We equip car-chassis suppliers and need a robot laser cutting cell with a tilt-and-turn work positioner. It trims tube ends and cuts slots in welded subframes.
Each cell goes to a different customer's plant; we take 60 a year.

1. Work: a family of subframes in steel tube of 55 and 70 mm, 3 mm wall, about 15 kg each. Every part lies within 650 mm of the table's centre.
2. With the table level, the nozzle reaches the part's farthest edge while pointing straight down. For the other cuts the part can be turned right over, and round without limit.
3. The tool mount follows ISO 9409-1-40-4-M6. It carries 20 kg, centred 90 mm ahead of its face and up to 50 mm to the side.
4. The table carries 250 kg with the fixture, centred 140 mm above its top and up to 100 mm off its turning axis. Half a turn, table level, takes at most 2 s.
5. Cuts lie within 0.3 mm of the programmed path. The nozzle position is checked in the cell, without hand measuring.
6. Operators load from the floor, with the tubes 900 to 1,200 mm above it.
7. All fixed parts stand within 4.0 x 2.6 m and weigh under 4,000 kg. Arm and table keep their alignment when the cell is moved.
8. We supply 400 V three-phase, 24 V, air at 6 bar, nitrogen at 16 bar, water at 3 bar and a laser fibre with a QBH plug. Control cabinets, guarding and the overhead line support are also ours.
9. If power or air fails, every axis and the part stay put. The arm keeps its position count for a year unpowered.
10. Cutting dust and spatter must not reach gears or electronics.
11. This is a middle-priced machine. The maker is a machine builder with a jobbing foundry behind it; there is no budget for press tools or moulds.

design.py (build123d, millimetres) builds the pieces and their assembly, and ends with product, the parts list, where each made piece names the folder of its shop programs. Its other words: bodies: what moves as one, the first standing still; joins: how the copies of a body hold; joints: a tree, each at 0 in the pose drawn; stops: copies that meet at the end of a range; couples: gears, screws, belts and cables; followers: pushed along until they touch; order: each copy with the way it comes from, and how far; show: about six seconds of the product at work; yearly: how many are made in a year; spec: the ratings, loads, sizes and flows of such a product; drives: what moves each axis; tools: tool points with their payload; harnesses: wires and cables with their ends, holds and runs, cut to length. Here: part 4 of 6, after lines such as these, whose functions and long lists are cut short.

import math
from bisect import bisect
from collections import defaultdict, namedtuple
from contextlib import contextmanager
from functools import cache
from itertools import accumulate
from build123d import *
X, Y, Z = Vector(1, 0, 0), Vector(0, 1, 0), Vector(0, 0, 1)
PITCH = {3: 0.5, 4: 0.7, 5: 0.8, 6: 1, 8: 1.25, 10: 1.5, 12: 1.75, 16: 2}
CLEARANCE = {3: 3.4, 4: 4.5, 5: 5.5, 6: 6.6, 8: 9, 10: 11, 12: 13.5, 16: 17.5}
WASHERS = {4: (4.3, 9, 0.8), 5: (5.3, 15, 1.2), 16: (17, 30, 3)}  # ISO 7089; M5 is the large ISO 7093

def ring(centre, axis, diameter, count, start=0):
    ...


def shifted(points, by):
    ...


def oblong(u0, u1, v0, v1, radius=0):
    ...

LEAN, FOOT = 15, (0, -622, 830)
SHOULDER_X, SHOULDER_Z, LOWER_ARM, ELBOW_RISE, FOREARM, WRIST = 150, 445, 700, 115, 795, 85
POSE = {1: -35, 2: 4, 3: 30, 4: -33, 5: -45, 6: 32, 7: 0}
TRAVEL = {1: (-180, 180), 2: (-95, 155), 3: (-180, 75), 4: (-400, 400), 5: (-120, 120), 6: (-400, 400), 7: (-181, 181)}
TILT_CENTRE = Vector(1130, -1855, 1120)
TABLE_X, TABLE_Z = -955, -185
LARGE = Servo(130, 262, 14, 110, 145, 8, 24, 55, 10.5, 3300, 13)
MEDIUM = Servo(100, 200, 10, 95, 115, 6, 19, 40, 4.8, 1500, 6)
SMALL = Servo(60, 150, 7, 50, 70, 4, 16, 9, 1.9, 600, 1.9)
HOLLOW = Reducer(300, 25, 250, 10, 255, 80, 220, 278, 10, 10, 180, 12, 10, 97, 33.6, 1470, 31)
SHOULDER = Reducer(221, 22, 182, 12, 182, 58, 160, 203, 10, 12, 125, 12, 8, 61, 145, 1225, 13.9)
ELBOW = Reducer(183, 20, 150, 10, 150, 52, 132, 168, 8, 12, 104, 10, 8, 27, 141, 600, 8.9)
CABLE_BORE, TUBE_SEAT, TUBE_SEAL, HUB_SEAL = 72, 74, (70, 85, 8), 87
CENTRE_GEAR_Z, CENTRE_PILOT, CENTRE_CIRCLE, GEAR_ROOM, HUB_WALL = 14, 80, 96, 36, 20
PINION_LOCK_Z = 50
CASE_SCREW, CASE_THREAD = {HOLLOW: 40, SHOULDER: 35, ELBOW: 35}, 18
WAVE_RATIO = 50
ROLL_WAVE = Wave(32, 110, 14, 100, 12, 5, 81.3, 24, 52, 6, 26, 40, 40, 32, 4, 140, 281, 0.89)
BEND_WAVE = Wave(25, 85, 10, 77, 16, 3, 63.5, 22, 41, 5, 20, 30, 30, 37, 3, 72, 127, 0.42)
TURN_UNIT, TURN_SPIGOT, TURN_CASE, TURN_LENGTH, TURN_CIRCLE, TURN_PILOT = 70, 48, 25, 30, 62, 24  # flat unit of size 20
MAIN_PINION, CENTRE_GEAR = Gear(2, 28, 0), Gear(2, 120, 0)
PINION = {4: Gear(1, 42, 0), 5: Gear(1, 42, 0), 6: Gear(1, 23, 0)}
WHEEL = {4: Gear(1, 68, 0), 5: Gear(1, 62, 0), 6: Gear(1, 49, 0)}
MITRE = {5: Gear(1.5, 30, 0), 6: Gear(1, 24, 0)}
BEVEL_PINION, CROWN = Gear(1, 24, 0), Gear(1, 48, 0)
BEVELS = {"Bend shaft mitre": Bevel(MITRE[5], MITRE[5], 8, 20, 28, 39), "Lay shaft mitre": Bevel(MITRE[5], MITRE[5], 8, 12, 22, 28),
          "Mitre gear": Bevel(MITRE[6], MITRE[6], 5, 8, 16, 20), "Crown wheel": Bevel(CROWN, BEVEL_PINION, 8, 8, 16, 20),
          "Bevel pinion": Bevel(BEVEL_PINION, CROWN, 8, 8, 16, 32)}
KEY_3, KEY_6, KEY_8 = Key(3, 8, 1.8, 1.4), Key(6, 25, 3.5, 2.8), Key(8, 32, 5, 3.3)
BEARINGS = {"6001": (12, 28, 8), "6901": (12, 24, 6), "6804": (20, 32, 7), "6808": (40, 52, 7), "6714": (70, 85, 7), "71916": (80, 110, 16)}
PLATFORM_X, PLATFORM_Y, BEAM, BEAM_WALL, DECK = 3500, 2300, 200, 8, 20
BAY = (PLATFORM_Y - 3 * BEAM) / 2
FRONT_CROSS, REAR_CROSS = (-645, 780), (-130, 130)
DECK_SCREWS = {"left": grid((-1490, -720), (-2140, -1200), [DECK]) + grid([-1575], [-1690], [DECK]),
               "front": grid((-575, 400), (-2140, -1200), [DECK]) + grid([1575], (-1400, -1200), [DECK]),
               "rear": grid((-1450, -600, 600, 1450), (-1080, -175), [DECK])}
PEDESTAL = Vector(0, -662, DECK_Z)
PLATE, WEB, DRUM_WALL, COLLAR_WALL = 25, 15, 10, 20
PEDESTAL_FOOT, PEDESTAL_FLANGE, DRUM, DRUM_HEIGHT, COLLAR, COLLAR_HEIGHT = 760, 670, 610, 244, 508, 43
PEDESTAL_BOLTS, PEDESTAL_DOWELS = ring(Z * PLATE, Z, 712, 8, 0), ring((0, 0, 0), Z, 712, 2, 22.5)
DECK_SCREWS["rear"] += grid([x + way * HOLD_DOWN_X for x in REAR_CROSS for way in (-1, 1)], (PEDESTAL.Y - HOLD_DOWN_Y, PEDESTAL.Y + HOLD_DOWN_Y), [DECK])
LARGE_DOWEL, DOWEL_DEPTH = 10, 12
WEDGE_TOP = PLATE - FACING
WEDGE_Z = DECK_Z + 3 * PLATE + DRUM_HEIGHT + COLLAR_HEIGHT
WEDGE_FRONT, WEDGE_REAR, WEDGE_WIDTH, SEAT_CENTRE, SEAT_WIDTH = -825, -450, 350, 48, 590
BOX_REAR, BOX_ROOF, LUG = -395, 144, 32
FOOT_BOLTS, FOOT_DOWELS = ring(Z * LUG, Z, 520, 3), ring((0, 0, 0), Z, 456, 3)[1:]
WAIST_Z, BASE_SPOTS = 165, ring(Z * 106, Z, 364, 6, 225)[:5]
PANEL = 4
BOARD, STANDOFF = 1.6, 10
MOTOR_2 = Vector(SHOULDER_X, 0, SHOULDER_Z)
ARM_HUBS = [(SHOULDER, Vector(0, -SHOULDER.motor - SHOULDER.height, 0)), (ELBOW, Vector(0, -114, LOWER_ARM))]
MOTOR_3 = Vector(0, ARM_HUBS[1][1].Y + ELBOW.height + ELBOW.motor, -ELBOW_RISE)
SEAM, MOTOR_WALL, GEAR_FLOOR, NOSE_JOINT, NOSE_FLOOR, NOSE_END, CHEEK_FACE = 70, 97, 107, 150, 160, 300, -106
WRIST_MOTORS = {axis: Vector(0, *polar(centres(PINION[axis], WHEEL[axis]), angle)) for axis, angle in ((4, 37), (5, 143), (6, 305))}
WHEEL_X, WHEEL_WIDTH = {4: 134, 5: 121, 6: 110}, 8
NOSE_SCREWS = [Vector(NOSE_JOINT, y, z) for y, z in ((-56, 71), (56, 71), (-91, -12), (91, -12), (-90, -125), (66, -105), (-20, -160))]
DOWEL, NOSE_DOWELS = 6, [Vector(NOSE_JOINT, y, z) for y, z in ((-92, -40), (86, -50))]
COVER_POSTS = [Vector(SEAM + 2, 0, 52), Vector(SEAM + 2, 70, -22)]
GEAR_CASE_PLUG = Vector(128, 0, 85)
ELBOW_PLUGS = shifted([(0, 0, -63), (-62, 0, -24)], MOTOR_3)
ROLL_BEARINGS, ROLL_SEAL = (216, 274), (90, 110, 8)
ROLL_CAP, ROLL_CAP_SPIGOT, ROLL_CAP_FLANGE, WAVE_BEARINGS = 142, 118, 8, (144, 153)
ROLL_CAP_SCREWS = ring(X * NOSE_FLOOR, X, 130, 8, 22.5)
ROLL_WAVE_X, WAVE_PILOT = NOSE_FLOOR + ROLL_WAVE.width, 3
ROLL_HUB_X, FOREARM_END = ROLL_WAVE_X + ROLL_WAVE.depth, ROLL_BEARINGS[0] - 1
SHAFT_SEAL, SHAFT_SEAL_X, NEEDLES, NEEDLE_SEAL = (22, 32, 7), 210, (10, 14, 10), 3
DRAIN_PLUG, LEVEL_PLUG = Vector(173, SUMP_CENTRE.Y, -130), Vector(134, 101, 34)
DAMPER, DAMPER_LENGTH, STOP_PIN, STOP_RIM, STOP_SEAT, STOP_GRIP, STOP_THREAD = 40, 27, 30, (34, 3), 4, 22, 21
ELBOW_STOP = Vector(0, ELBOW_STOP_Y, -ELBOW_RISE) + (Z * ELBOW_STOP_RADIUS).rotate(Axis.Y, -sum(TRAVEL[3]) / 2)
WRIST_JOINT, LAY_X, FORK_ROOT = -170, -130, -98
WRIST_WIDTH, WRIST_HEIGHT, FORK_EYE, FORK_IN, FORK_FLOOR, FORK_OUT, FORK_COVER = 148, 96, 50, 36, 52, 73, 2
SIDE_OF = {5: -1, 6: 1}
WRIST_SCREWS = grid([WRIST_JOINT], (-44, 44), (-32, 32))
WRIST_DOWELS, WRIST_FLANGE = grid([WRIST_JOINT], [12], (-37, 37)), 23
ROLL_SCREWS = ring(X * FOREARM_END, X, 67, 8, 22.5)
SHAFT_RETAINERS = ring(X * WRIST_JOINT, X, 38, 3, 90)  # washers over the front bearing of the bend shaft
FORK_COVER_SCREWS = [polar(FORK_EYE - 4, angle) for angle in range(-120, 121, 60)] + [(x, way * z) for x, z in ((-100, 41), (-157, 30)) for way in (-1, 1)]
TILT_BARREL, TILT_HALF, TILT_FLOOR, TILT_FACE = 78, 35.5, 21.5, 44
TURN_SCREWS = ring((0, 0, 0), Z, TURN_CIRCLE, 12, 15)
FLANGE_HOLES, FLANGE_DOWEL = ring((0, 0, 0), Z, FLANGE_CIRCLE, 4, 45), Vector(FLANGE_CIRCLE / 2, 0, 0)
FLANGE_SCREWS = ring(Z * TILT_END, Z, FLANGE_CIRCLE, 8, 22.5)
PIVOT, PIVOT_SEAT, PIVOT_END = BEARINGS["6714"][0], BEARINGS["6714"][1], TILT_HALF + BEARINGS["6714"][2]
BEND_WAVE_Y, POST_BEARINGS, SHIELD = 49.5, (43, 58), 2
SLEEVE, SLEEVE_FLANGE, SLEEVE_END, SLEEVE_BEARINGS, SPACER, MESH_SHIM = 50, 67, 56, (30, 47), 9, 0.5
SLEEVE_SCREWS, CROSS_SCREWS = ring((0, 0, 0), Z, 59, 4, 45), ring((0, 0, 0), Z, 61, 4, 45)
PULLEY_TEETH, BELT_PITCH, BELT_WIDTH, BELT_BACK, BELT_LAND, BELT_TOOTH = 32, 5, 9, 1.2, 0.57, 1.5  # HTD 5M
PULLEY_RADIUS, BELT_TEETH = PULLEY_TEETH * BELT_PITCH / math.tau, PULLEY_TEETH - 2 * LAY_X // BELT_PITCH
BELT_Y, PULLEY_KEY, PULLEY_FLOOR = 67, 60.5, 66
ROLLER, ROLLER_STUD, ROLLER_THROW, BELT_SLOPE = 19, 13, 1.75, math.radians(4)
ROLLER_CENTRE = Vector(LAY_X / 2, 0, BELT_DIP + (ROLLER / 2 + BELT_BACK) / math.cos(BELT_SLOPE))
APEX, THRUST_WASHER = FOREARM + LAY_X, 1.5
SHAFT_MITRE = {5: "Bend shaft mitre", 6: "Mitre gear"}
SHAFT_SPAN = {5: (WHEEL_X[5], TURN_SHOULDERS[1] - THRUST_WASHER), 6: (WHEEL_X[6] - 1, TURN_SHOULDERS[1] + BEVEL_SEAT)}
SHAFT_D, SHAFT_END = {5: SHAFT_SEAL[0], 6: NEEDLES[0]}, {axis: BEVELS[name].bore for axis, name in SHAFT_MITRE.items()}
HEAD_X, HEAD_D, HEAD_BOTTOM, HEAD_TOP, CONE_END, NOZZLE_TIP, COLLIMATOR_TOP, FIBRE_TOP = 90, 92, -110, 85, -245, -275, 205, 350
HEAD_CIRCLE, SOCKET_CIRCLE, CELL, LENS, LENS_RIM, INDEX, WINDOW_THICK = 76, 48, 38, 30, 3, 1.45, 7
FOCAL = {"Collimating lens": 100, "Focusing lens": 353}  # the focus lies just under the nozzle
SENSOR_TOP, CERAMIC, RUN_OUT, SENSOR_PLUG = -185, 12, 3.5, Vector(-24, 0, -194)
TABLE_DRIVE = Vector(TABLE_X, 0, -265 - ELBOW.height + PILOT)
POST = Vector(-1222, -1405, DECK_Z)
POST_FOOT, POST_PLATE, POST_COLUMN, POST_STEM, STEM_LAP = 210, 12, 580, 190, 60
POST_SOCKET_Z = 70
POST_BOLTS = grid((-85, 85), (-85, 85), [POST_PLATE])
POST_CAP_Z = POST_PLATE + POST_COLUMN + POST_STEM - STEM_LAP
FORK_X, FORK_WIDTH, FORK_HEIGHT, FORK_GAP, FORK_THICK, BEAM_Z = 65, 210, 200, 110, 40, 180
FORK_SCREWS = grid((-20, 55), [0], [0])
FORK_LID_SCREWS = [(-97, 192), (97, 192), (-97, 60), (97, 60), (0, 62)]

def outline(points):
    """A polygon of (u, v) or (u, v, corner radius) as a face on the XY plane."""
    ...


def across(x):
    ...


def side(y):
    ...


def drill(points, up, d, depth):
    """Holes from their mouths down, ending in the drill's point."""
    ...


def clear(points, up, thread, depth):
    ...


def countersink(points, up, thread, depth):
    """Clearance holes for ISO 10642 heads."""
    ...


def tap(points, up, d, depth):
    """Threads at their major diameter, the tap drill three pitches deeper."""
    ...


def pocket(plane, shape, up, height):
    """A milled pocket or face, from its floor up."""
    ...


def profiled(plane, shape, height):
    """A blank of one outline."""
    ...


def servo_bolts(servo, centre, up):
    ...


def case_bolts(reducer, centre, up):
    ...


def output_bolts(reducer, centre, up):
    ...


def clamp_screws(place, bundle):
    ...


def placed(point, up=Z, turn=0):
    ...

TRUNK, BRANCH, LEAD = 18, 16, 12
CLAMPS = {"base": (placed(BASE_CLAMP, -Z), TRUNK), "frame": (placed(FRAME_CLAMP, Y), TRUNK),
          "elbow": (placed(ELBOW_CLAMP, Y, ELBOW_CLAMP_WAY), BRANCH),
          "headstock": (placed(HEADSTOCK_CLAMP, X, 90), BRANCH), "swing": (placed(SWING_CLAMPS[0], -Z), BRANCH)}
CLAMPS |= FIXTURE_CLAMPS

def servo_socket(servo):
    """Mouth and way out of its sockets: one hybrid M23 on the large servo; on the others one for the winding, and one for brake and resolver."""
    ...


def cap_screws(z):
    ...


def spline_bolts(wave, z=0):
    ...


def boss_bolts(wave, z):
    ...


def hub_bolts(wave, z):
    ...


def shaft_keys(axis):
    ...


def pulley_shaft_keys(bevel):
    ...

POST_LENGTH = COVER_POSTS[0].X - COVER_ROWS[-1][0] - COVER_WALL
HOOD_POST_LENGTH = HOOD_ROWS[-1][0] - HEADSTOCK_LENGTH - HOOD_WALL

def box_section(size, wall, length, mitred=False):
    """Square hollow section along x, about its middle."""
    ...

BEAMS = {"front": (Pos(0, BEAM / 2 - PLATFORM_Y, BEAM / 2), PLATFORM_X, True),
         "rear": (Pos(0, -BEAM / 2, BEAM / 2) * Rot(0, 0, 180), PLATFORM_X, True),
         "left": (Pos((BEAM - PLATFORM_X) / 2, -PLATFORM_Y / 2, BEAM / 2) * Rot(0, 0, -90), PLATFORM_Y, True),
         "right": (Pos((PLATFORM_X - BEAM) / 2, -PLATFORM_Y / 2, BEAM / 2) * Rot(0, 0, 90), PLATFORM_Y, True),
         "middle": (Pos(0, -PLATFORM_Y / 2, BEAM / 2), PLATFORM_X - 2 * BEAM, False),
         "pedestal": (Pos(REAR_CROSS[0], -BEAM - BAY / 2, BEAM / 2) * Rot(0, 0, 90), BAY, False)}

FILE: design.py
# ================================================================ calibration post
def make_post_foot():
    with BuildPart() as foot:
        with BuildSketch():
            RectangleRounded(POST_FOOT, POST_FOOT, 5)
        extrude(amount=POST_PLATE)
        countersink(POST_BOLTS, Z, 10, POST_PLATE)
    return foot.part


def make_post_column():
    section = box_section(50, 4.5, POST_COLUMN)
    with BuildPart() as column:
        add(section)
        tap([(POST_SOCKET_Z - POST_PLATE - POST_COLUMN / 2, 25, 0)], Y, 12, 9)
    return column.part


def make_post_stem():
    return box_section(40, 3, POST_STEM)


def make_post_cap():
    with BuildPart() as cap:
        with BuildSketch():
            add(outline(oblong(-65, 140, -50, 50, 5)))
            Circle(10, mode=Mode.SUBTRACT)
        extrude(amount=POST_PLATE)
        clear(shifted(FORK_SCREWS, X * FORK_X), -Z, 6, POST_PLATE)
    return cap.part


def fork_outline():
    half, gap = FORK_WIDTH / 2, FORK_GAP / 2
    return [(20 - half, 0), (half - 20, 0), (half, 25), (half, FORK_HEIGHT, 3), (gap, FORK_HEIGHT, 3), (gap, 72, gap - 1),
            (-gap, 72, gap - 1), (-gap, FORK_HEIGHT, 3), (-half, FORK_HEIGHT, 3), (-half, 25)]


def make_sensor_fork():
    channel = [(-90, 26, 25), (90, 26, 25), (90, 190, 7), (64, 190, 7), (64, 50, 40), (-64, 50, 40), (-64, 190, 7), (-90, 190, 7)]
    with BuildPart() as fork:
        profiled(side(FORK_THICK / 2), fork_outline(), FORK_THICK)
        pocket(side(-10), channel, Y, FORK_THICK / 2 + 10)
        tap([(x, FORK_THICK / 2, z) for x, z in FORK_LID_SCREWS], Y, 4, 10)
        tap(FORK_SCREWS, -Z, 6, 16)
        drill([(-FORK_X, 0, 0)], -Z, 14, 36)
        for way in (-1, 1):
            tap([(way * FORK_WIDTH / 2, 0, BEAM_Z)], X * way, 8, (FORK_WIDTH - FORK_GAP) / 2 + 3)
    return fork.part


def make_fork_lid():
    with BuildPart() as lid:
        with BuildSketch():
            add(outline(fork_outline()))
            with Locations(*FORK_LID_SCREWS):
                Circle(CLEARANCE[4] / 2, mode=Mode.SUBTRACT)
        extrude(amount=3)
    return lid.part


# ================================================================ pieces
def thread(d, start, end, male=False):
    return {"male": male, "d": d, "pitch": PITCH[d], "from": tuple(Vector(start)), "to": tuple(Vector(end))}


def made(material, finish, *names, **more):
    return {name: {"folder": name.lower().replace(" ", "_"), "material": material, "finish": finish, **more} for name in names}


def bought(what, grams, finish="steel", material="steel", threads=None):
    return {"bought": what, "grams": grams, "finish": finish, "material": material, **({"threads": threads} if threads else {})}


STEEL, IRON, CAST_ALLOY, ALLOY, GEAR_STEEL = "mild steel S235", "ductile iron", "aluminium A356", "aluminium 6061-T6", "case-hardening steel 16MnCr5"
ARM_PAINT, CELL_PAINT, POSITIONER_PAINT = "#dedcd6 paint", "#e0e0d9 paint", "#d2d2cc paint"
SERVOS = {"Large servo": LARGE, "Medium servo": MEDIUM, "Small servo": SMALL}
REDUCERS = {"Hollow reducer": HOLLOW, "Shoulder reducer": SHOULDER, "Elbow reducer": ELBOW}
HEIGHT_SENSOR = "capacitive height sensor, 24 V, with preamplifier and ceramic nozzle holder"
WAVES = {"Roll": ROLL_WAVE, "Bend": BEND_WAVE}
PIECES = {
    **made(STEEL, CELL_PAINT, "Front beam", "Rear beam", "Left beam", "Right beam", "Middle beam", "Cross beam", "Left deck", "Front deck", "Rear deck",
           "Pedestal beam", "Pedestal foot", "Pedestal drum", "Pedestal flange", "Pedestal collar", "Wedge disc", "Post foot", "Post cap"),
    **made(STEEL, "#5a5a58 paint", "Wedge side", "Wedge front", "Wedge back", "Riser foot"),
    **made(STEEL, "#f4f4f4 paint", "Wedge top", "Fixture plate", "Side clamp arm"),
    **made(STEEL, "#2c2c2c paint", "Riser side", "Riser wall", "Riser top", "Pin clamp arm", "Slant clamp arm"),
    **made(STEEL, POSITIONER_PAINT, "Sole plate", "Swing hatch"),
    **made(STEEL, "#a3b7bb paint", "Table top", "Table skirt", "Table hub"),
    **made(STEEL, "#8b8898 paint", "Near clamp arm", "Far clamp arm"),
    **made(STEEL, "#a9aca6 paint", "Post column"),
    **made(STEEL, "#d98a12 paint", "Post stem"),
    **made(STEEL, ARM_PAINT, "Connector plate", "Base lid", "Gland plate", "Fork cover"),
    **made(STEEL, "steel", "Bearing spacer", "Grease shield"),
    **made(IRON, ARM_PAINT, "Base", "Frame", "Lower arm", "Forearm", "Wrist fork", "Tilt housing"),
    **made(IRON, POSITIONER_PAINT, "Headstock", "Swing arm"),
    **made(CAST_ALLOY, ARM_PAINT, "Elbow housing", "Roll housing", "Rear cover"),
    **made(CAST_ALLOY, POSITIONER_PAINT, "Hood", "Belly cover"),
    **made(ALLOY, ARM_PAINT, "Motor cap"),
    **made(ALLOY, "aluminium", "Head bracket", "Head saddle", "Head strap", "Collimator", "Collimating cell", "Focusing cell", "Fibre holder", "Stop block", "Side rest", "Main rest"),
    **made(ALLOY, "aluminium", "Sensor cone", threads=[thread(16, Z * SENSOR_TOP, Z * (SENSOR_TOP + 16))]),
    **made(ALLOY, "#1410b8 paint", "Head body"),
    **made(ALLOY, "#8b8898 paint", "Clamp tower", "Clamp column"),
    **made(ALLOY, "#0b4038 paint", "Sensor fork", "Fork lid"),
    **made("copper", "copper", "Nozzle", threads=[thread(12, Z * CONE_END, Z * (CONE_END + 11), True)]),
    **made("steel C45", "#a6e896 paint", "Locator"),
    **made("steel C45", "steel", "Cable tube", "Roll cap", "Roll hub", "Lay sleeve", "Cross sleeve", "Wave hub", "Stop pin", "Stop slider"),
    **made(GEAR_STEEL, "ground steel", "Centre gear", "Main pinion", "Roll pinion", "Bend pinion", "Turn pinion", "Roll gear", "Bend wheel", "Turn wheel", "Turn shaft"),
    **made("alloy steel 42CrMo4", "steel", "Bend shaft", "Trunnion", "Wave post", "Lay shaft", "Cross shaft", "Tool flange"),
    **made("FR4", "green plastic", "Measuring board", "Brake board"),
    **{name: bought(f"hardened and lapped bevel gear, module {bevel.gear.module}, {bevel.gear.teeth} teeth for {bevel.mate.teeth}, bore {bevel.bore}", grams)
       for (name, bevel), grams in zip(BEVELS.items(), (105, 85, 22, 80, 27))},
    "Pulley": bought(f"flanged timing pulley HTD 5M, {PULLEY_TEETH} teeth, bore 12, keyway", 55, "aluminium", "aluminium"),
    "Wave pulley": bought(f"timing pulley HTD 5M, {PULLEY_TEETH} teeth, four holes", 38, "aluminium", "aluminium"),
    "Belt": bought(f"timing belt HTD 5M, {BELT_WIDTH} wide, endless, {BELT_TEETH * BELT_PITCH} long", 15, "black rubber", "rubber"),
    "Roller stud": bought(f"eccentric tension roller {ROLLER} x 10 on sealed needles", 16),
    "Roller": bought(f"eccentric tension roller {ROLLER} x 10 on sealed needles", 11),
    "Needle bearing": bought("needle bearing HK1010, 10 x 14 x 10", 4),
    "Needle seal": bought("rotary shaft seal 10 x 14 x 3, type G, fkm", 0.5, "black rubber", "rubber"),
    "Thrust washer": bought("PTFE-lined thrust washer 10 x 18 x 1.5", 2, "bronze", "bronze"),
    "Circlip": bought("bore circlip DIN 472 85 x 3, groove 88.5 x 3.15", 32, "blackened steel", "spring steel"),
    "Key 3x8": bought("parallel key DIN6885 A 3 x 3 x 8", 0.5),
    "Dowel": {"bought": f"ISO2338 {DOWEL}x16"},
    "Diamond pin": bought(f"hardened diamond locating pin {DOWEL} x 16, shank m6, head f7 with 1 mm lands", 2.7),
    "Large dowel": {"bought": f"ISO2338 {LARGE_DOWEL}x{2 * DOWEL_DEPTH}"},
    **{f"Washer M{d}": {"bought": f"ISO7089 M{d}"} for d in (4, 16)},
    "Washer M5": bought("large washer 5.3 x 15 x 1.2", 1.4),
    "Set screw": bought("cone point set screw M6 x 10", 1.4, "blackened steel", threads=[thread(6, Z * 10, Z * 2.25, True)]),
    "Roll shim": bought("ground shim ring 80 x 89 x 1", 9),  # picked in steps of 0.01 to preload the roll bearings by 0.03
    "Pivot shim": bought("shim ring 80.5 x 85 x 1", 4),  # picked to preload the pivot bearings of axis 5
    "Spacer ring": bought("support ring 40 x 44 x 2", 4),
    "Mitre shim": bought("shim ring 20 x 24 x 1", 1),  # picked to bring the shafts' mitre gears onto the cones' apex
    "Lay shim": bought("laminated shim 50 x 68 x 0.5, four holes", 6),
    "Cross shim": bought("laminated shim 53 x 68 x 0.5, four holes", 5),
    "Tube seal": bought("rotary shaft seal 70 x 85 x 8, type A, fkm", 25, "black rubber", "rubber"),
    "Roll seal": bought("rotary shaft seal 90 x 110 x 8, type A, fkm", 40, "black rubber", "rubber"),
    "Shaft seal": bought("rotary shaft seal 22 x 32 x 7, type A, fkm", 6, "black rubber", "rubber"),
    "Oil plug": bought("magnetic screw plug M10 with sealing collar", 7, threads=[thread(10, (0, 0, 0), Z * -8, True)]),
    "Damper": bought(f"polyurethane buffer sleeve {STOP_PIN} x {DAMPER} x {DAMPER_LENGTH}, 90 Shore A", 18, "black rubber", "rubber PU"),
    "Gland": bought("split strain relief bush for 16 mm bundles, hole 32", 14, "black plastic", "PA6"),
    "Trunk clamp": bought("cable saddle clamp 18 mm", 10, "black plastic", "PA6"),
    "Branch clamp": bought("cable saddle clamp 16 mm", 8, "black plastic", "PA6"),
    "Lead clamp": bought("cable saddle clamp 12 mm", 6, "black plastic", "PA6"),
    "Earth screw": {"bought": "ISO4762 M5x10"},
    "Standoff": bought("hexagon standoff M3 x 10, male and female", 2, "brass", "brass", [thread(3, (0, 0, 0), Z * -4, True), thread(3, Z * STANDOFF, Z * (STANDOFF - 7))]),
    "Power socket": bought("heavy-duty panel socket, 32 poles, 500 V 16 A", 260, "grey paint", "aluminium"),
    "Round socket": bought("M23 hybrid flange socket, 4 poles 630 V 16 A and 8 signal poles", 70, "nickel", "brass"),
    "Coded socket": bought("M23 hybrid flange socket, 4 poles 630 V 16 A and 8 signal poles, coding 80 degrees", 70, "nickel", "brass"),
    "Signal socket": bought("M17 signal flange socket, 8 poles 63 V 3.6 A", 50, "nickel", "brass"),
    "Battery": bought("lithium battery pack 7.2 V 2.6 Ah with protection, flanged case", 70, "blue plastic", "ABS"),
    **{name: bought(f"fused silica aspheric lens {LENS} mm, f {focal} at 1080 nm", 6, "clear", "glass") for name, focal in FOCAL.items()},
    "Cell O-ring": bought("O-ring 32 x 2 FKM", 0.6, "black rubber", "rubber FKM"),
    "Height sensor": bought(HEIGHT_SENSOR, 110, "aluminium", "aluminium", [thread(16, Z * SENSOR_TOP, Z * (SENSOR_TOP + 12), True)]),
    "Ceramic": bought(HEIGHT_SENSOR, 12, "white plastic", "ceramic", [thread(12, Z * (CONE_END + RUN_OUT), Z * (CONE_END + CERAMIC))]),
    "Water fitting": bought("push-in fitting M6 for 6 mm hose", 7, "nickel", "brass", [thread(6, (0, 0, 0), Z * -6, True)]),
    "Centring screw": {"bought": "ISO4026 M4x10"},
    "Water plug": bought("expander sealing plug 5 x 5", 0.5, "aluminium", "aluminium"),
    "Window": bought("fused silica pressure window 38 x 7", 17, "clear", "glass"),
    "Window O-ring": bought("O-ring 29 x 1.5 FKM", 0.3, "black rubber", "rubber FKM"),
    "Hub O-ring": bought(f"O-ring {HUB_SEAL - 2} x 2 NBR", 1, "black rubber", "rubber NBR"),
    "Fibre socket": bought("QBH fibre receiver with locked plug", 650, "stainless steel", "stainless steel"),
    "Gas fitting": bought("push-in fitting M8 for 8 mm hose, 16 bar", 15, "nickel", "brass", [thread(8, (0, 0, 0), Z * -6, True)]),
    "Latch": bought("over-centre toggle latch with loop", 420, "dark grey paint"),
    "Keeper": bought("toggle latch catch plate", 110, "grey paint"),
    "Power clamp": bought("power clamp: air cylinder 50 with self-locking toggle and two switches, 160 N m", 2200, "#8b8898 paint", "aluminium"),
    "Clamp lever": bought("power clamp: air cylinder 50 with self-locking toggle and two switches, 160 N m", 700, "#8b8898 paint", threads=[thread(8, X * x, X * x - Z * 16) for x in (14, 38)]),
    "Clamp pad": bought("clamping spindle M8 with rubber pad and lock nut", 25, "black rubber", "rubber", [thread(8, (0, 0, 0), Z * -12, True)]),
    "Pin cylinder": bought("locating pin unit, size 32", 800, "#ece8f4 paint", "aluminium", [thread(12, (0, 0, 0), Z * -14, True)]),
    **{f"Union {part}": bought("through-bore rotary union 162 mm, one air passage 10 bar, with 4-way slip ring 24 V 2 A", grams, "aluminium", "aluminium")
       for part, grams in (("stator", 2500), ("rotor", 2300))},
    "Valve terminal": bought("valve terminal, five 5/2 valves with hand override, five sensor inputs, IO-Link 24 V", 620, "#d9d9d4 plastic", "aluminium"),
    "Air coupling": bought("bulkhead push-in coupling M12 for 8 mm hose", 20, "nickel", "brass", [thread(12, (0, 0, 0), Z * -16, True)]),
    "Beam head": bought("through-beam light barrier head M8, 24 V", 10, "nickel", "brass", [thread(8, (0, 0, 0), Z * -14, True)]),
    "Sensor socket": bought("circular connector M12 A, 4 pins, panel, front mount", 15, "nickel", "brass", [thread(12, (0, 0, 0), Z * -8, True)]),
}
for name, grams, colour in (("tube near", 1880, "#f0ecf6"), ("tube far", 2020, "#f0ecf6"), ("tube main", 3640, "#f28410"), ("bridge", 4400, "#14a39a"), ("bracket", 2800, "#f28410")):
    PIECES[f"Work {name}"] = bought("workpiece: welded car subframe", grams, f"{colour} paint") | {"prop": True}
for name, length in (("Cover post", POST_LENGTH), ("Hood post", HOOD_POST_LENGTH)):
    PIECES[name] = bought(f"hexagon standoff M6 x {length:g}, male and female", round(0.39 * length), "aluminium", "aluminium",
                          [thread(6, (0, 0, 0), Z * -10, True), thread(6, Z * length, Z * (length - 16))])
for name, servo in SERVOS.items():
    what = f"AC servo motor {servo.side} mm, 400 V {servo.watts} W, {servo.torque} N m, with 24 V spring brake and resolver"
    for part, share, finish in (("stator", 0.6, ARM_PAINT), ("rotor", 0.25, "steel"), ("brake", 0.12, "blackened steel"), ("resolver", 0.03, "copper")):
        PIECES[f"{name} {part}"] = bought(what, round(1000 * servo.kg * share), finish)
    PIECES[f"{name} O-ring"] = bought(f"O-ring {servo.spigot - 4} x 1.5 NBR", 1, "black rubber", "rubber NBR")
for name, unit in REDUCERS.items():
    what = f"{'hollow ' * (unit is HOLLOW)}cycloidal reducer {unit.torque} N m, {unit.ratio} to 1, with main bearings and output seal"
    for part, share in (("case", 0.38), ("carrier", 0.57), ("input", 0.05)):
        PIECES[f"{name} {part}"] = bought(what, round(1000 * unit.kg * share), "blackened steel" if part == "case" else "steel")
    PIECES[f"{name} carrier"]["threads"] = [thread(unit.out_bolt, p, p - Z * 24) for p in output_bolts(unit, Z * unit.height, Z)]
    PIECES[f"{name} O-ring"] = bought(f"O-ring {round(0.96 * unit.spigot)} x 2 NBR", 2, "black rubber", "rubber NBR")
for name, wave in WAVES.items():
    what = f"strain wave reducer, high-torque cup set {wave.size}, {WAVE_RATIO} to 1, {wave.average} N m average, {wave.peak} N m peak"
    for part, share in (("circular spline", 0.5), ("flexspline", 0.2), ("wave generator", 0.3)):
        PIECES[f"{name} {part}"] = bought(what, round(1000 * wave.kg * share))
for part, grams in (("case", 380), ("output", 200), ("input", 100)):
    PIECES[f"Turn reducer {part}"] = bought(f"strain wave reducer, sealed flat unit 20 with crossed roller bearing, {WAVE_RATIO} to 1, 24 N m average, 39 N m peak", grams)
PIECES["Turn reducer output"]["threads"] = [thread(4, p, p - Z * 8) for p in FLANGE_SCREWS]
PIECES["Bend wave generator"]["threads"] = [thread(3, p, p - Z * 9) for p in hub_bolts(BEND_WAVE, BEND_WAVE.width)]
PIECES["Large servo stator"]["threads"] = [thread(5, p, p - Z * 11) for p in cap_screws(LARGE.length)]
PIECES["Hollow reducer input"]["threads"] = [thread(6, p, p + Z * 14) for p in ring(Z * -CENTRE_GEAR_Z, Z, CENTRE_CIRCLE, 6)]
for size, (bore, outside, width) in BEARINGS.items():
    for part, share in (("inner", 0.35), ("outer", 0.65)):
        grams = round(share * 0.0042 * (outside ** 2 - bore ** 2) * width)
        kind = {"6808": "open ball", "6714": "sealed thin-section ball", "71916": "angular contact ball"}.get(size)
        PIECES[f"Bearing {size} {part}"] = bought(f"{kind} bearing {size}, {bore} x {outside} x {width}", grams) if kind else {"bought": f"BEARING {size}"}

# ================================================================ putting it together
# Screws get threadlocker; the machined joints of gear cases, fork covers and base lid get flange sealant; neither is drawn
# Axes 1 to 4 run in oil behind screw plugs; the wrist, whose ball bearings all have lip seals (2RS), and axes 7 and 8 are greased for life
COPIES, BODIES = defaultdict(list), defaultdict(list)
JOINS, JOINTS, STOPS, COUPLES, FOLLOWERS, DRIVES, STEPS, SOCKETS = [], [], [], [], [], [], [[]], {}


def spot(place, point=(0, 0, 0)):
    return (place * Pos(point)).position


def heading(place, way=Z):
    return spot(place, way) - spot(place)


def copy_of(piece, body, place):
    COPIES[piece].append(place)
    BODIES[body].append(f"{piece}-{len(COPIES[piece])}")
    return BODIES[body][-1]


def step(names, way, travel, **more):
    STEPS[-1].append({"put": names, **({"from": way, "travel": travel} if STEPS[-1] else {}), **more})


def sidestep(move):
    """The last step's pieces are first brought in from the side."""
    last = STEPS[-1][-1]
    last["path"] = [last.pop("from") * last.pop("travel"), move]


def join(kind, copy, *others):
    JOINS.extend([copy, other, kind] for other in others)


def put(piece, body, place, way=Z, travel=60, **joins):
    """One copy, coming from a way of its own frame, joined by kind to the copies given."""
    name = copy_of(piece, body, place)
    step([name], heading(place, way), travel)
    for kind, others in joins.items():
        join(kind, name, *([others] if isinstance(others, str) else others))
    return name


def put_all(piece, body, frame, points, up, travel=40):
    names = [copy_of(piece, body, frame * placed(p, up)) for p in points]
    step(names, heading(frame, up), travel)
    return names


def screws(d, length, body, frame, points, up, grip=0, sunk=False, travel=0):
    piece = f"{'Sunk screw' if sunk else 'Screw'} M{d}x{length}"
    PIECES[piece] = {"bought": f"{'ISO10642' if sunk else 'ISO4762'} M{d}x{length}"}
    return put_all(piece, body, frame, shifted(points, up * grip), up, travel or length + 2)


def screws_on_washers(d, length, body, frame, points, up):
    put_all(f"Washer M{d}", body, frame, points, up, 10)
    screws(d, length, body, frame, points, up, WASHERS[d][2])


@contextmanager
def group(name, way, travel):
    """A sub-assembly that is built aside and then brought in."""
    STEPS.append([])
    yield
    steps = STEPS.pop()
    STEPS[-1].append({"group": name, "steps": steps})
    step(["@" + name], way, travel)


def hinge(name, on, moves, place, way=Z, **more):
    JOINTS.append({"name": name, "type": "hinge", "on": on, "moves": moves, "at": spot(place), "axis": heading(place, way), **more})


def bearing(size, place, housing, shaft, way=Z, travel=40):
    """Inner and outer ring, on the bodies of shaft and housing."""
    rings = copy_of(f"Bearing {size} inner", shaft, place), copy_of(f"Bearing {size} outer", housing, place)
    step(list(rings), heading(place, way), travel)
    return rings


def fit_key(body, shaft, place, key, d, z):
    put(f"Key {key.width}x{key.length}", body, place * Pos(d / 2 - key.in_shaft, 0, z), X, 8, press=shaft)


def fit_o_ring(piece, body, place):
    """Stretched over a spigot into its groove."""
    STEPS[-1].append({"put": [copy_of(piece, body, place)], "in_place": "opened"})


def dowels(body, holder, frame, points, up, depth=8):
    join("press", holder, *put_all("Dowel", body, frame, shifted(points, up * -depth), up))


def locating_pins(body, holder, frame, points, up, depth=8):
    """A round dowel locates; a diamond pin, its lands square to the line between the two, only clocks, and takes up the scatter of their distance."""
    first, second = points
    dowels(body, holder, frame, [first], up, depth)
    put("Diamond pin", body, frame * Plane(second - up * depth, x_dir=second - first, z_dir=up).location, travel=40, press=holder)


def large_dowels(body, holder, frame, points):
    join("press", holder, *put_all("Large dowel", body, frame, shifted(points, Z * -DOWEL_DEPTH), Z))


def meshed(driver, gear, place, mate, contact=None):
    """Turns a gear's place until its teeth lie in the gaps of a placed one; also gives their ratio."""
    if contact is None:
        toward = spot(place) - spot(driver)
        contact = spot(driver) + (toward - heading(driver) * toward.dot(heading(driver))).normalized() * (gear.module * gear.teeth / 2)
    angles, runs = [], []
    for wheel in (driver, place):
        local = spot(wheel.inverse(), contact)
        angles.append(math.degrees(math.atan2(local.Y, local.X)))
        runs.append(heading(wheel, Z.cross(local)))
    ratio = math.copysign(gear.teeth / mate.teeth, runs[0].dot(runs[1]))
    return place * Rot(0, 0, angles[1] - angles[0] * ratio + 180 / mate.teeth), ratio


def follows(body, on, place, drive, ratio, between, **more):
    hinge(body, on, body, place)
    COUPLES.append({"follows": body, "drive": drive, "ratio": ratio, "between": between, **more})


def fit_reducer(axis, name, case_body, frame, centre, up, out_body, carrier_place, in_body):
    """Bolts a reducer by its case; gives its input gear and carrier, and the centre gear of a hollow one. A solid one's input gear comes with the motor."""
    unit, place = REDUCERS[name], frame * placed(centre, up, 90 * (abs(up.X) > 0.9))
    with group(f"reducer {axis}", heading(place), 110):
        parts = [copy_of(f"{name} input", in_body, place), copy_of(f"{name} carrier", out_body, carrier_place * Pos(0, 0, -unit.height)),
                 copy_of(f"{name} case", case_body, place)]
        step(list(parts) if unit is HOLLOW else parts[1:], None, 0)
        fit_o_ring(f"{name} O-ring", case_body, place * Pos(0, 0, -unit.depth / 2))
        if unit is HOLLOW:
            put("Hub O-ring", out_body, carrier_place * Pos(0, 0, -0.8), travel=10)
            place = place * Pos(0, 0, -CENTRE_GEAR_Z) * Rot(180, 0, 0)
            parts[2] = put("Centre gear", in_body, place)
            screws(6, 20, in_body, place, ring((0, 0, 0), Z, CENTRE_CIRCLE, 6), Z, 10)
    screws(unit.case_bolt, CASE_SCREW[unit], case_body, frame, case_bolts(unit, centre, up), up, unit.thick)
    return place, parts


def bolt_output(unit, body, frame, centre, up):
    screws(unit.out_bolt, 40, body, frame, output_bolts(unit, centre, up), -up, HUB_WALL)


RATINGS = {1: (1250, 3000, 175), 2: (1225, 3000, 175), 3: (560, 1500, 175), 4: (100, 160, 360), 5: (55, 110, 360), 6: (20, 36, 500),
           7: (1250, 3000, 150), 8: (500, 1250, 180)}  # rated and peak N m, degrees a second


def fit_servo(axis, name, body, place, rotor_place, pinion=None, pinion_z=0, input_gear=None):
    """Bolts a servo by its flange; gives its pinion, if it has one, or its rotor."""
    servo, turning = SERVOS[name], f"rotor {axis}"
    with group(f"servo {axis}", heading(place), 130 if input_gear else 100):
        parts = [copy_of(f"{name} stator", body, place), copy_of(f"{name} rotor", turning, rotor_place),
                 copy_of(f"{name} brake", body, place * Pos(0, 0, 0.62 * servo.length)), copy_of(f"{name} resolver", body, place * Pos(0, 0, 0.82 * servo.length))]
        step(parts, None, 0)
        fit_o_ring(f"{name} O-ring", body, place * Pos(0, 0, -1))
        driver = put(pinion, turning, rotor_place * Pos(0, 0, pinion_z), -Z, press=parts[1]) if pinion else parts[1]
        if input_gear:
            step([input_gear], heading(place, -Z), 60)
            join("press", input_gear, parts[1])
        if pinion == "Main pinion":
            put("Set screw", turning, rotor_place * placed((-LARGE.shaft / 2, 0, pinion_z + PINION_LOCK_Z), -X), travel=12)
        if servo is LARGE:
            put("Motor cap", body, place * Pos(0, 0, servo.length))
            screws(5, 16, body, place, cap_screws(servo.length), Z, 8)
    screws(servo.bolt, {LARGE: 25, MEDIUM: 18, SMALL: 12}[servo], body, place, servo_bolts(servo, (0, 0, 0), Z), Z, servo.flange)
    DRIVES.append({"joint": f"axis {axis}", "by": parts[:2], **dict(zip(("rated", "peak", "speed"), RATINGS[axis])), "brake": True,
                   **({"with": f"axis {axis - 1}"} if axis in (5, 6) else {})})
    mouth, out = servo_socket(servo)
    plugs = {"m": ("M23 12", 0)} if servo is LARGE else {"m": ("Mini-Fit 2x2", -11), "s": ("Micro-Fit 2x4", 10)}
    SOCKETS[axis] = {f"{plug}{axis}": {"on": parts[0], "by": by, "at": spot(place, mouth + Y * y), "out": heading(place, out), "row": heading(place, Y),
                                       "keyed": "by numbered sleeves"} for plug, (by, y) in plugs.items()}
    return driver


def fit_geared_servo(axis, body, place, gear_place, parts, sense):
    """Servo and pinion on the centre gear of a hollow reducer."""
    follows(f"centre gear {axis}", body, gear_place, f"axis {axis}", sense * HOLLOW.ratio, parts[:2], unit=True)
    rotor, ratio = meshed(gear_place, CENTRE_GEAR, place, MAIN_PINION)
    pinion = fit_servo(axis, "Large servo", body, place, rotor, "Main pinion", CENTRE_GEAR_Z - HOLLOW.motor - 1)
    follows(f"rotor {axis}", body, place, f"centre gear {axis}", ratio, [pinion, parts[2]])


def fit_direct_servo(axis, name, body, place, reducer_place, parts, ratio):
    """The reducer's input gear is keyed onto the servo on the bench, and slides into mesh with it."""
    fit_servo(axis, name, body, place, Pos(spot(place) - spot(reducer_place)) * reducer_place * Rot(180, 0, 0), input_gear=parts[0])
    follows(f"rotor {axis}", body, place, f"axis {axis}", ratio, parts[:2], unit=True)


def fit_stop(axis, body, place):
    """The damper slides onto its pin from the foot, and one screw holds both."""
    with group(f"stop {axis}", heading(place), 40):
        put("Stop pin", body, place)
        put("Damper", body, place, -Z, 40)
    screws(12, 40, body, place, [Z * -STOP_SEAT], Z, STOP_GRIP)


def fit_clamp(which, body, frame, travel=30):
    place, bundle = CLAMPS[which]
    name = put({TRUNK: "Trunk clamp", BRANCH: "Branch clamp", LEAD: "Lead clamp"}[bundle], body, frame * place, travel=travel)
    screws(5, 16, body, frame * place, clamp_screws(Pos(), bundle), Z, 10, travel=travel)
    HOLDS[which] = {"by": name, "at": spot(frame * place, Z * bundle / 2), "along": heading(frame * place, X)}


HOLDS = {}
FLOOR = Pos()
LINK_0 = Pos(FOOT) * Rot(0, 0, -90) * Rot(0, LEAN, 0)
LINK_1 = LINK_0 * Rot(0, 0, POSE[1])
LINK_2 = LINK_1 * Pos(MOTOR_2) * Rot(0, POSE[2], 0)
LINK_3 = LINK_2 * Pos(0, 0, LOWER_ARM) * Rot(0, POSE[3], 0) * Pos(0, 0, ELBOW_RISE)
ROLL = LINK_3 * Rot(POSE[4], 0, 0)
LINK_4 = ROLL * Pos(FOREARM, 0, 0)
LINK_5 = LINK_4 * Rot(0, POSE[5], 0)
LINK_6 = LINK_5 * Pos(WRIST, 0, 0) * Rot(POSE[6], 0, 0)
STAND = Pos(TILT_CENTRE)
TABLE = STAND * Pos(TABLE_X, 0, TABLE_Z)
PANEL_PLACE = LINK_0 * across(BOX_REAR - PANEL).location
FORK_PLACE = Pos(POST) * Pos(FORK_X, 0, POST_CAP_Z + POST_PLATE)
for number, on, moves, place, way in [(1, "cell", "frame", LINK_1 * Pos(0, 0, WAIST_Z - 40), Z), (2, "frame", "lower arm", LINK_2 * Pos(0, -90, 0), Y),
                                      (3, "lower arm", "upper arm", LINK_3 * Pos(0, -90, -ELBOW_RISE), Y), (4, "upper arm", "forearm", ROLL * Pos(226, 0, 0), X),
                                      (5, "forearm", "tilt", LINK_4, Y), (6, "tilt", "tool", LINK_6 * Pos(-40, 0, 0), X), (7, "cell", "swing", STAND * Pos(-40, 0, 0), X)]:
    hinge(f"axis {number}", on, moves, place, way, range=[end - POSE[number] for end in TRAVEL[number]])
hinge("axis 8", "swing", "table", STAND * Pos(TABLE_DRIVE + Z * 20))


def build_platform():
    front = put("Front beam", "cell", BEAMS["front"][0])
    left = put("Left beam", "cell", BEAMS["left"][0], -Y, 250, weld=front)
    rear = put("Rear beam", "cell", BEAMS["rear"][0], -Y, 250, weld=left)
    right = put("Right beam", "cell", BEAMS["right"][0], -Y, 250, weld=[front, rear])
    middle = put("Middle beam", "cell", BEAMS["middle"][0], Z, 250, weld=[left, right])
    for piece, xs, beam, y in (("Cross beam", FRONT_CROSS, front, BEAM + BAY / 2 - PLATFORM_Y), ("Pedestal beam", REAR_CROSS, rear, -BEAM - BAY / 2)):
        for x in xs:
            put(piece, "cell", Pos(x, y, BEAM / 2) * Rot(0, 0, 90), Z, 250, weld=[beam, middle])
    for which, points in DECK_SCREWS.items():
        put(f"{which.title()} deck", "cell", Pos(0, 0, BEAM))
        screws(8, 30, "cell", FLOOR, points, Z, BEAM, sunk=True)


def build_pedestal():
    large_dowels("cell", "Rear deck-1", Pos(PEDESTAL), PEDESTAL_DOWELS)
    with group("pedestal", Z, 100):
        below, place = [], Pos(PEDESTAL)
        for piece, height in (("Pedestal foot", PLATE), ("Pedestal drum", DRUM_HEIGHT), ("Pedestal flange", PLATE), ("Pedestal collar", COLLAR_HEIGHT), ("Wedge disc", PLATE)):
            below, place = [put(piece, "cell", place, weld=below)], place * Pos(0, 0, height)
        sides = [put("Wedge side", "cell", Pos(0, 0, WEDGE_Z) * across(x).location, Y, weld=below) for x in (-WEDGE_WIDTH / 2, WEDGE_WIDTH / 2 - WEB)]
        put("Wedge front", "cell", Pos(0, 0, WEDGE_Z) * side(WEDGE_FRONT + WEB).location, Z, weld=below + sides)
        put("Wedge back", "cell", Pos(0, 0, WEDGE_Z) * side(WEDGE_REAR).location, -Z, weld=below + sides)
        put("Wedge top", "cell", LINK_0 * Pos(0, 0, -WEDGE_TOP), weld=sides)
    screws_on_washers(16, 45, "cell", Pos(PEDESTAL), PEDESTAL_BOLTS, Z)
    large_dowels("cell", "Wedge top-1", LINK_0, FOOT_DOWELS)


TRAIN = {4: "Roll", 5: "Bend", 6: "Turn"}


def in_fork(axis, point=(0, 0, 0), link=LINK_4):
    """A place that faces out through the fork arm of axis 5 or 6."""
    return link * Plane(point, x_dir=X, z_dir=Y * SIDE_OF[axis]).location


def drive_shaft(axis):
    """Place of a long shaft whose mitre gear is in mesh with its lay shaft's, and their ratio."""
    pitch = MITRE[axis].module * MITRE[axis].teeth / 2
    contact = spot(LINK_4, (LAY_X - pitch, SIDE_OF[axis] * pitch, 0))
    return meshed(in_fork(axis, X * LAY_X), MITRE[axis], ROLL * placed((0, 0, 0), X), MITRE[axis], contact)


def fit_cartridge(sleeve, housing, fixed, shaft, gear, body, place):
    """A sleeve with a pulley shaft and its bevel gear in two bearings; gives those three."""
    keys = pulley_shaft_keys(BEVELS[gear])
    with group(f"{body} cartridge", heading(place), 80):
        sleeve = put(sleeve, housing, fixed)
        first = bearing("6001", place * Pos(0, 0, SLEEVE_BEARINGS[0]), housing, body, -Z)
        put("Bearing spacer", body, place * Pos(0, 0, SLEEVE_BEARINGS[1] - SPACER))
        second = bearing("6001", place * Pos(0, 0, SLEEVE_BEARINGS[1]), housing, body)
        with group(f"{body} with gear", heading(place, -Z), 70):
            shaft = put(shaft, body, place)
            fit_key(body, shaft, place, *keys[0])
            gear = put(gear, body, place, -Z, press=shaft)
        fit_key(body, shaft, place, *keys[1])
    join("press", shaft, first[0], second[0])
    join("press", sleeve, first[1], second[1])
    return sleeve, shaft, gear


def build_tilt_unit(pinion_place):
    """Gives the tilt housing, and the pinion on the reducer of axis 6."""
    along, output = LINK_5 * placed((0, 0, 0), X), LINK_6 * placed(X * -WRIST, X)
    tilt = put("Tilt housing", "tilt", LINK_5)
    with group("reducer 6", heading(along), 50):
        parts = [copy_of("Turn reducer input", "wave 6", pinion_place), copy_of("Turn reducer output", "tool", output), copy_of("Turn reducer case", "tilt", along)]
        step(parts, None, 0)
        pinion = put("Bevel pinion", "wave 6", pinion_place, -Z, press=parts[0])
    screws(3, 30, "tilt", along, TURN_SCREWS, Z, TILT_FACE + TURN_CASE)
    with group("tool flange", heading(output), 60):
        dowels("tool", put("Tool flange", "tool", output), LINK_6, [Y * FLANGE_DOWEL.X], X, 7)
    screws(4, 12, "tool", output, FLANGE_SCREWS, Z, 6)
    follows("wave 6", "tilt", along * Pos(0, 0, TILT_FACE), "axis 6", -WAVE_RATIO, parts[:2], unit=True)
    return tilt, pinion


def fit_bend_reducer(tilt, pivot):
    """Trunnion and strain wave set of axis 5; gives the pulley on its wave generator."""
    wave, fixed, turning = BEND_WAVE, in_fork(5), in_fork(5, link=LINK_5)
    with group("trunnion", heading(fixed), 70):
        trunnion = put("Trunnion", "tilt", turning)
        post = put("Wave post", "tilt", turning, -Z, press=trunnion)
    join("press", trunnion, tilt, pivot)
    cup = put("Bend flexspline", "tilt", turning * Pos(0, 0, BEND_WAVE_Y))
    screws(6, 20, "tilt", turning, boss_bolts(wave, BEND_WAVE_Y - wave.depth), Z, wave.boss_thick, travel=70)
    put("Bend circular spline", "forearm", fixed * Pos(0, 0, BEND_WAVE_Y))
    with group("wave 5", heading(fixed), 50):
        hub = put("Wave hub", "wave 5", fixed)
        first = bearing("6901", fixed * Pos(0, 0, POST_BEARINGS[0]), "wave 5", "tilt", -Z)
        put("Bearing spacer", "tilt", fixed * Pos(0, 0, POST_BEARINGS[1] - SPACER))
        second = bearing("6901", fixed * Pos(0, 0, POST_BEARINGS[1]), "wave 5", "tilt")
        generator = put("Bend wave generator", "wave 5", fixed * Pos(0, 0, BEND_WAVE_Y), -Z)
        pulley = put("Wave pulley", "wave 5", fixed)
        screws(3, 18, "wave 5", fixed, hub_bolts(wave, BELT_Y), Z, BELT_WIDTH / 2 + 0.5, sunk=True)
    join("press", post, first[0], second[0])
    join("press", hub, first[1], second[1])
    screws_on_washers(5, 10, "tilt", fixed, [Z * (POST_BEARINGS[1] + BEARINGS["6901"][2])], Z)
    put("Grease shield", "forearm", fixed * Pos(0, 0, BEND_WAVE_Y + wave.width))
    screws(wave.bolt, 18, "forearm", fixed, spline_bolts(wave, BEND_WAVE_Y), Z, wave.width + SHIELD, sunk=True)
    follows("wave 5", "forearm", fixed * Pos(0, 0, POST_BEARINGS[1]), "axis 5", WAVE_RATIO, [generator, cup], unit=True)
    return pulley

def fit_belt_drive(axis, shaft, gear, driven, pulley=None):
    """Lay shaft, belt, tension roller and cover in one fork arm; gives the lay shaft's mitre gear."""
    body, place, centre = f"lay shaft {axis}", in_fork(axis, X * LAY_X), in_fork(axis)
    put("Lay shim", "forearm", place * Pos(0, 0, FORK_FLOOR))
    mitre = fit_cartridge("Lay sleeve", "forearm", place, shaft, gear, body, place)[2]
    screws(4, 10, "forearm", place, SLEEVE_SCREWS, Z, SLEEVE_END, travel=30)
    keyed = [(body, place)] + [(driven, centre)] * (pulley is None)
    with group(f"belt {axis}", heading(place), 40):
        pulleys = [put("Pulley", *keyed[0])]
        belt = copy_of("Belt", "forearm", LINK_4 * side(SIDE_OF[axis] * BELT_Y).location)
        STEPS[-1].append({"put": [belt], "in_place": "opened"})
        pulleys.append(pulley or put("Pulley", *keyed[1]))
    for turning, at in keyed:
        screws_on_washers(5, 10, turning, at, [Z * PULLEY_FLOOR], Z)
    stud = in_fork(axis, ROLLER_CENTRE) * Pos(0, 0, FORK_FLOOR)
    roller = [copy_of("Roller", f"roller {axis}", stud * Pos(0, 0, BELT_Y - FORK_FLOOR - 5)), copy_of("Roller stud", "forearm", stud)]
    step(roller, heading(stud), 40)
    screws(4, 20, "forearm", stud, [X * ROLLER_THROW], Z, 13, travel=30)
    hinge(body, "forearm", body, place * Pos(0, 0, SLEEVE_BEARINGS[1]))
    hinge(f"roller {axis}", "forearm", f"roller {axis}", stud * Pos(0, 0, BELT_Y - FORK_FLOOR))
    COUPLES.append({"follows": body, "drive": driven, "between": pulleys, "belt": belt})
    COUPLES.append({"follows": f"roller {axis}", "drive": body, "between": [roller[0], pulleys[0]], "belt": belt, "crossed": True})
    put("Fork cover", "forearm", centre * Pos(0, 0, FORK_OUT))
    screws(3, 8, "forearm", centre, FORK_COVER_SCREWS, Z, FORK_OUT + FORK_COVER, sunk=True)
    return mitre


def build_wrist():
    """Gives the mitre gears of its two lay shafts."""
    fork, cross, sleeve_place = put("Wrist fork", "forearm", LINK_4), in_fork(6), in_fork(6, link=LINK_5)
    contact = spot(LINK_5, (CROWN.module * CROWN.teeth / 2, BEVEL_PINION.module * BEVEL_PINION.teeth / 2, 0))
    pinion_place, ratio = meshed(cross, CROWN, LINK_5 * placed((0, 0, 0), X), BEVEL_PINION, contact)
    first = bearing("6714", in_fork(5) * Pos(0, 0, TILT_HALF), "forearm", "tilt", -Z, 20)
    sidestep(heading(LINK_4, X * 110))
    join("press", fork, first[1])
    with group("tilt unit", heading(LINK_5, X), 110):
        tilt, pinion = build_tilt_unit(pinion_place)
    wave_pulley = fit_bend_reducer(tilt, first[0])
    put("Cross shim", "tilt", sleeve_place * Pos(0, 0, TILT_FLOOR))
    sleeve, _, crown = fit_cartridge("Cross sleeve", "tilt", sleeve_place, "Cross shaft", "Crown wheel", "cross shaft", cross)
    screws(4, 30, "tilt", sleeve_place, CROSS_SCREWS, Z, PIVOT_END, travel=70)
    follows("cross shaft", "tilt", cross * Pos(0, 0, SLEEVE_BEARINGS[1]), "wave 6", 1 / ratio, [crown, pinion])
    join("press", sleeve, tilt, bearing("6714", cross * Pos(0, 0, TILT_HALF), "forearm", "tilt")[0])
    put("Pivot shim", "forearm", cross * Pos(0, 0, PIVOT_END))
    put("Circlip", "forearm", cross * Pos(0, 0, PIVOT_END + 1), snap=fork)
    return {5: fit_belt_drive(5, "Lay shaft", "Lay shaft mitre", "wave 5", wave_pulley), 6: fit_belt_drive(6, "Cross shaft", "Mitre gear", "cross shaft")}


def fit_roll_reducer():
    """Hub and strain wave set of axis 4; gives the gear on its wave generator."""
    wave, fixed, along = ROLL_WAVE, LINK_3 * placed((0, 0, 0), X), ROLL * placed((0, 0, 0), X)
    rearward = Pos(0, 0, ROLL_WAVE_X) * Rot(180, 0, 0)
    put("Roll shim", "forearm", along * Pos(0, 0, FOREARM_END), -Z, 110)
    with group("roll hub", heading(along, -Z), 110):
        hub = put("Roll hub", "forearm", along)
        put("Shaft seal", "forearm", along * Pos(0, 0, SHAFT_SEAL_X + SHAFT_SEAL[2]) * Rot(180, 0, 0), -Z, press=hub)
    screws(6, 20, "forearm", ROLL, ROLL_SCREWS, -X, 8, travel=80)
    cup = put("Roll flexspline", "forearm", along * rearward, travel=100)
    screws(6, 16, "forearm", along, boss_bolts(wave, ROLL_HUB_X), -Z, wave.boss_thick, travel=70)
    with group("roll cap", heading(fixed, -Z), 70):
        cap = put("Roll cap", "upper arm", fixed)
        first = bearing("6808", fixed * Pos(0, 0, WAVE_BEARINGS[0]), "upper arm", "wave 4", -Z)
        gear = put("Roll gear", "wave 4", fixed, -Z)
        put("Spacer ring", "wave 4", fixed * Pos(0, 0, WAVE_BEARINGS[1] - 2))
        second = bearing("6808", fixed * Pos(0, 0, WAVE_BEARINGS[1]), "upper arm", "wave 4")
        generator = put("Roll wave generator", "wave 4", fixed * rearward, -Z)
        screws(wave.hub_bolt, 16, "wave 4", fixed, hub_bolts(wave, ROLL_WAVE_X - 1), Z)
        put("Roll circular spline", "upper arm", fixed * rearward, -Z)
        screws(wave.bolt, 20, "upper arm", fixed, spline_bolts(wave, ROLL_WAVE_X), Z)
    screws(6, 20, "upper arm", LINK_3, ROLL_CAP_SCREWS, -X, ROLL_CAP_FLANGE)
    join("press", gear, first[0], second[0])
    join("press", cap, first[1], second[1])
    follows("wave 4", "upper arm", fixed * Pos(0, 0, WAVE_BEARINGS[1]), "axis 4", -WAVE_RATIO, [generator, cup], unit=True)
    return gear, fixed, "wave 4"


def fit_shaft_mitre(axis, shaft, place):
    fit_key(f"shaft {axis}", shaft, place, KEY_3, SHAFT_END[axis], shaft_keys(axis)[1])
    return put(SHAFT_MITRE[axis], f"shaft {axis}", place * Pos(0, 0, APEX) * Rot(180, 0, 0), -Z, press=shaft)


def build_forearm():
    """Gives the forearm and the bend shaft; pins and front bearing are pressed in while the forearm stands on its end."""
    place, (start, end) = drive_shaft(5)[0], SHAFT_SPAN[5]
    forearm = put("Forearm", "forearm", ROLL)
    locating_pins("forearm", forearm, LINK_4, WRIST_DOWELS, X)
    with group("bend shaft", heading(place), 540):
        shaft = put("Bend shaft", "shaft 5", place)
        for mouth in (place * Pos(0, 0, start), place * Pos(0, 0, end) * Rot(180, 0, 0)):
            put("Needle seal", "shaft 5", mouth * Pos(0, 0, NEEDLES[2]), -Z, press=shaft)
            put("Needle bearing", "shaft 5", mouth, -Z, press=shaft)
    inner, outer = bearing("6804", LINK_4 * placed(X * (WRIST_JOINT - BEARINGS["6804"][2]), X), "forearm", "shaft 5")
    screws_on_washers(4, 8, "forearm", LINK_4, SHAFT_RETAINERS, X)
    join("press", shaft, inner)
    join("press", forearm, outer)
    return forearm, shaft


def build_roll_unit():
    """Forearm in its bearings, with its reducer and the two drive shafts; gives their mitre gears, and the wheels that the motors drive."""
    along, front = ROLL * placed((0, 0, 0), X), FOREARM + WRIST_JOINT
    nose = put("Roll housing", "upper arm", LINK_3)
    mains = [bearing("71916", along * Pos(0, 0, x), "upper arm", "forearm", way, 90) for x, way in zip(ROLL_BEARINGS, (-Z, Z))]
    join("press", nose, *(r[1] for r in mains))
    put("Roll seal", "upper arm", along * Pos(0, 0, NOSE_END) * Rot(180, 0, 0), -Z, press=nose)
    with group("forearm unit", heading(along), 260):
        forearm, shaft = build_forearm()
    join("press", forearm, *(r[0] for r in mains))
    mitres, wheels = {}, {4: fit_roll_reducer()}
    for axis in (5, 6):
        place, body, (start, end) = drive_shaft(axis)[0], f"shaft {axis}", SHAFT_SPAN[5]
        if axis == 5:
            floating = bearing("6804", along * Pos(0, 0, WHEEL_X[4]), "wave 4", body, -Z)
            join("press", shaft, floating[0])
            put("Mitre shim", body, place * Pos(0, 0, front))
            mitres[axis] = fit_shaft_mitre(axis, shaft, place)
        else:
            with group("turn shaft", heading(place), 560):
                shaft = put("Turn shaft", body, place)
                put("Thrust washer", "shaft 5", place * Pos(0, 0, end))
                mitres[axis] = fit_shaft_mitre(axis, shaft, place)
            put("Thrust washer", "shaft 5", place * Pos(0, 0, start - THRUST_WASHER), -Z)
        fit_key(body, shaft, place, KEY_3, SHAFT_END[axis], shaft_keys(axis)[0])
        wheels[axis] = put(f"{TRAIN[axis]} wheel", body, place * Pos(0, 0, WHEEL_X[axis]), -Z, press=shaft), place, body
    return mitres, wheels


def build_upper_arm():
    housing = put("Elbow housing", "upper arm", LINK_3)
    locating_pins("upper arm", housing, LINK_3, NOSE_DOWELS, X)
    with group("roll unit", heading(LINK_3, X), 80):
        mitres, wheels = build_roll_unit()
    screws(6, 25, "upper arm", LINK_3, NOSE_SCREWS, X, 12)
    with group("wrist", heading(LINK_4, X), 60):
        lay_mitres = build_wrist()
    for way in (-1, 1):
        screws(6, 35, "forearm", LINK_4, [p for p in WRIST_SCREWS if p.Z * way > 0], -X, WRIST_FLANGE)
        sidestep(heading(LINK_4, Z * way * 300))
    for axis in (5, 6):
        place, ratio = drive_shaft(axis)
        follows(f"shaft {axis}", "forearm", place * Pos(0, 0, FOREARM + WRIST_JOINT), f"lay shaft {axis}", ratio, [mitres[axis], lay_mitres[axis]])
    for axis, turn in ((4, 90), (5, 90), (6, 180)):
        wheel, wheel_place, drive = wheels[axis]
        place = LINK_3 * placed(WRIST_MOTORS[axis] + X * MOTOR_WALL, -X, turn)
        rotor, ratio = meshed(wheel_place, WHEEL[axis], place, PINION[axis])
        pinion = fit_servo(axis, "Small servo", "upper arm", place, rotor, f"{TRAIN[axis]} pinion", -SMALL.reach)
        follows(f"rotor {axis}", "upper arm", place, drive, ratio, [pinion, wheel])
    carrier = LINK_2 * placed(ARM_HUBS[1][1], -Y)
    place, parts = fit_reducer(3, "Elbow reducer", "upper arm", LINK_3, MOTOR_3 - Y * ELBOW.motor, -Y, "lower arm", carrier, "rotor 3")
    fit_direct_servo(3, "Medium servo", "upper arm", LINK_3 * placed(MOTOR_3, Y, 270), place, parts, -ELBOW.ratio)
    put_all("Oil plug", "upper arm", LINK_3, [GEAR_CASE_PLUG], Z)
    put_all("Oil plug", "upper arm", LINK_3, [DRAIN_PLUG], X)
    put_all("Oil plug", "upper arm", LINK_3, ELBOW_PLUGS + [LEVEL_PLUG], Y, 10)
    put_all("Cover post", "upper arm", LINK_3, COVER_POSTS, -X)
    fit_stop(3, "upper arm", LINK_3 * placed(ELBOW_STOP, -Y))


def fit_board(piece, place, holes, way):
    """A board on standoffs; way is the side of the board that faces away from the wall."""
    wall = shifted(holes, way * -STANDOFF + Z * BOARD * (way.Z < 0))
    put_all("Standoff", "cell", place, wall, way, 10)
    put(piece, "cell", place, way, 30)
    screws(3, 6, "cell", place, wall, way, STANDOFF + BOARD)
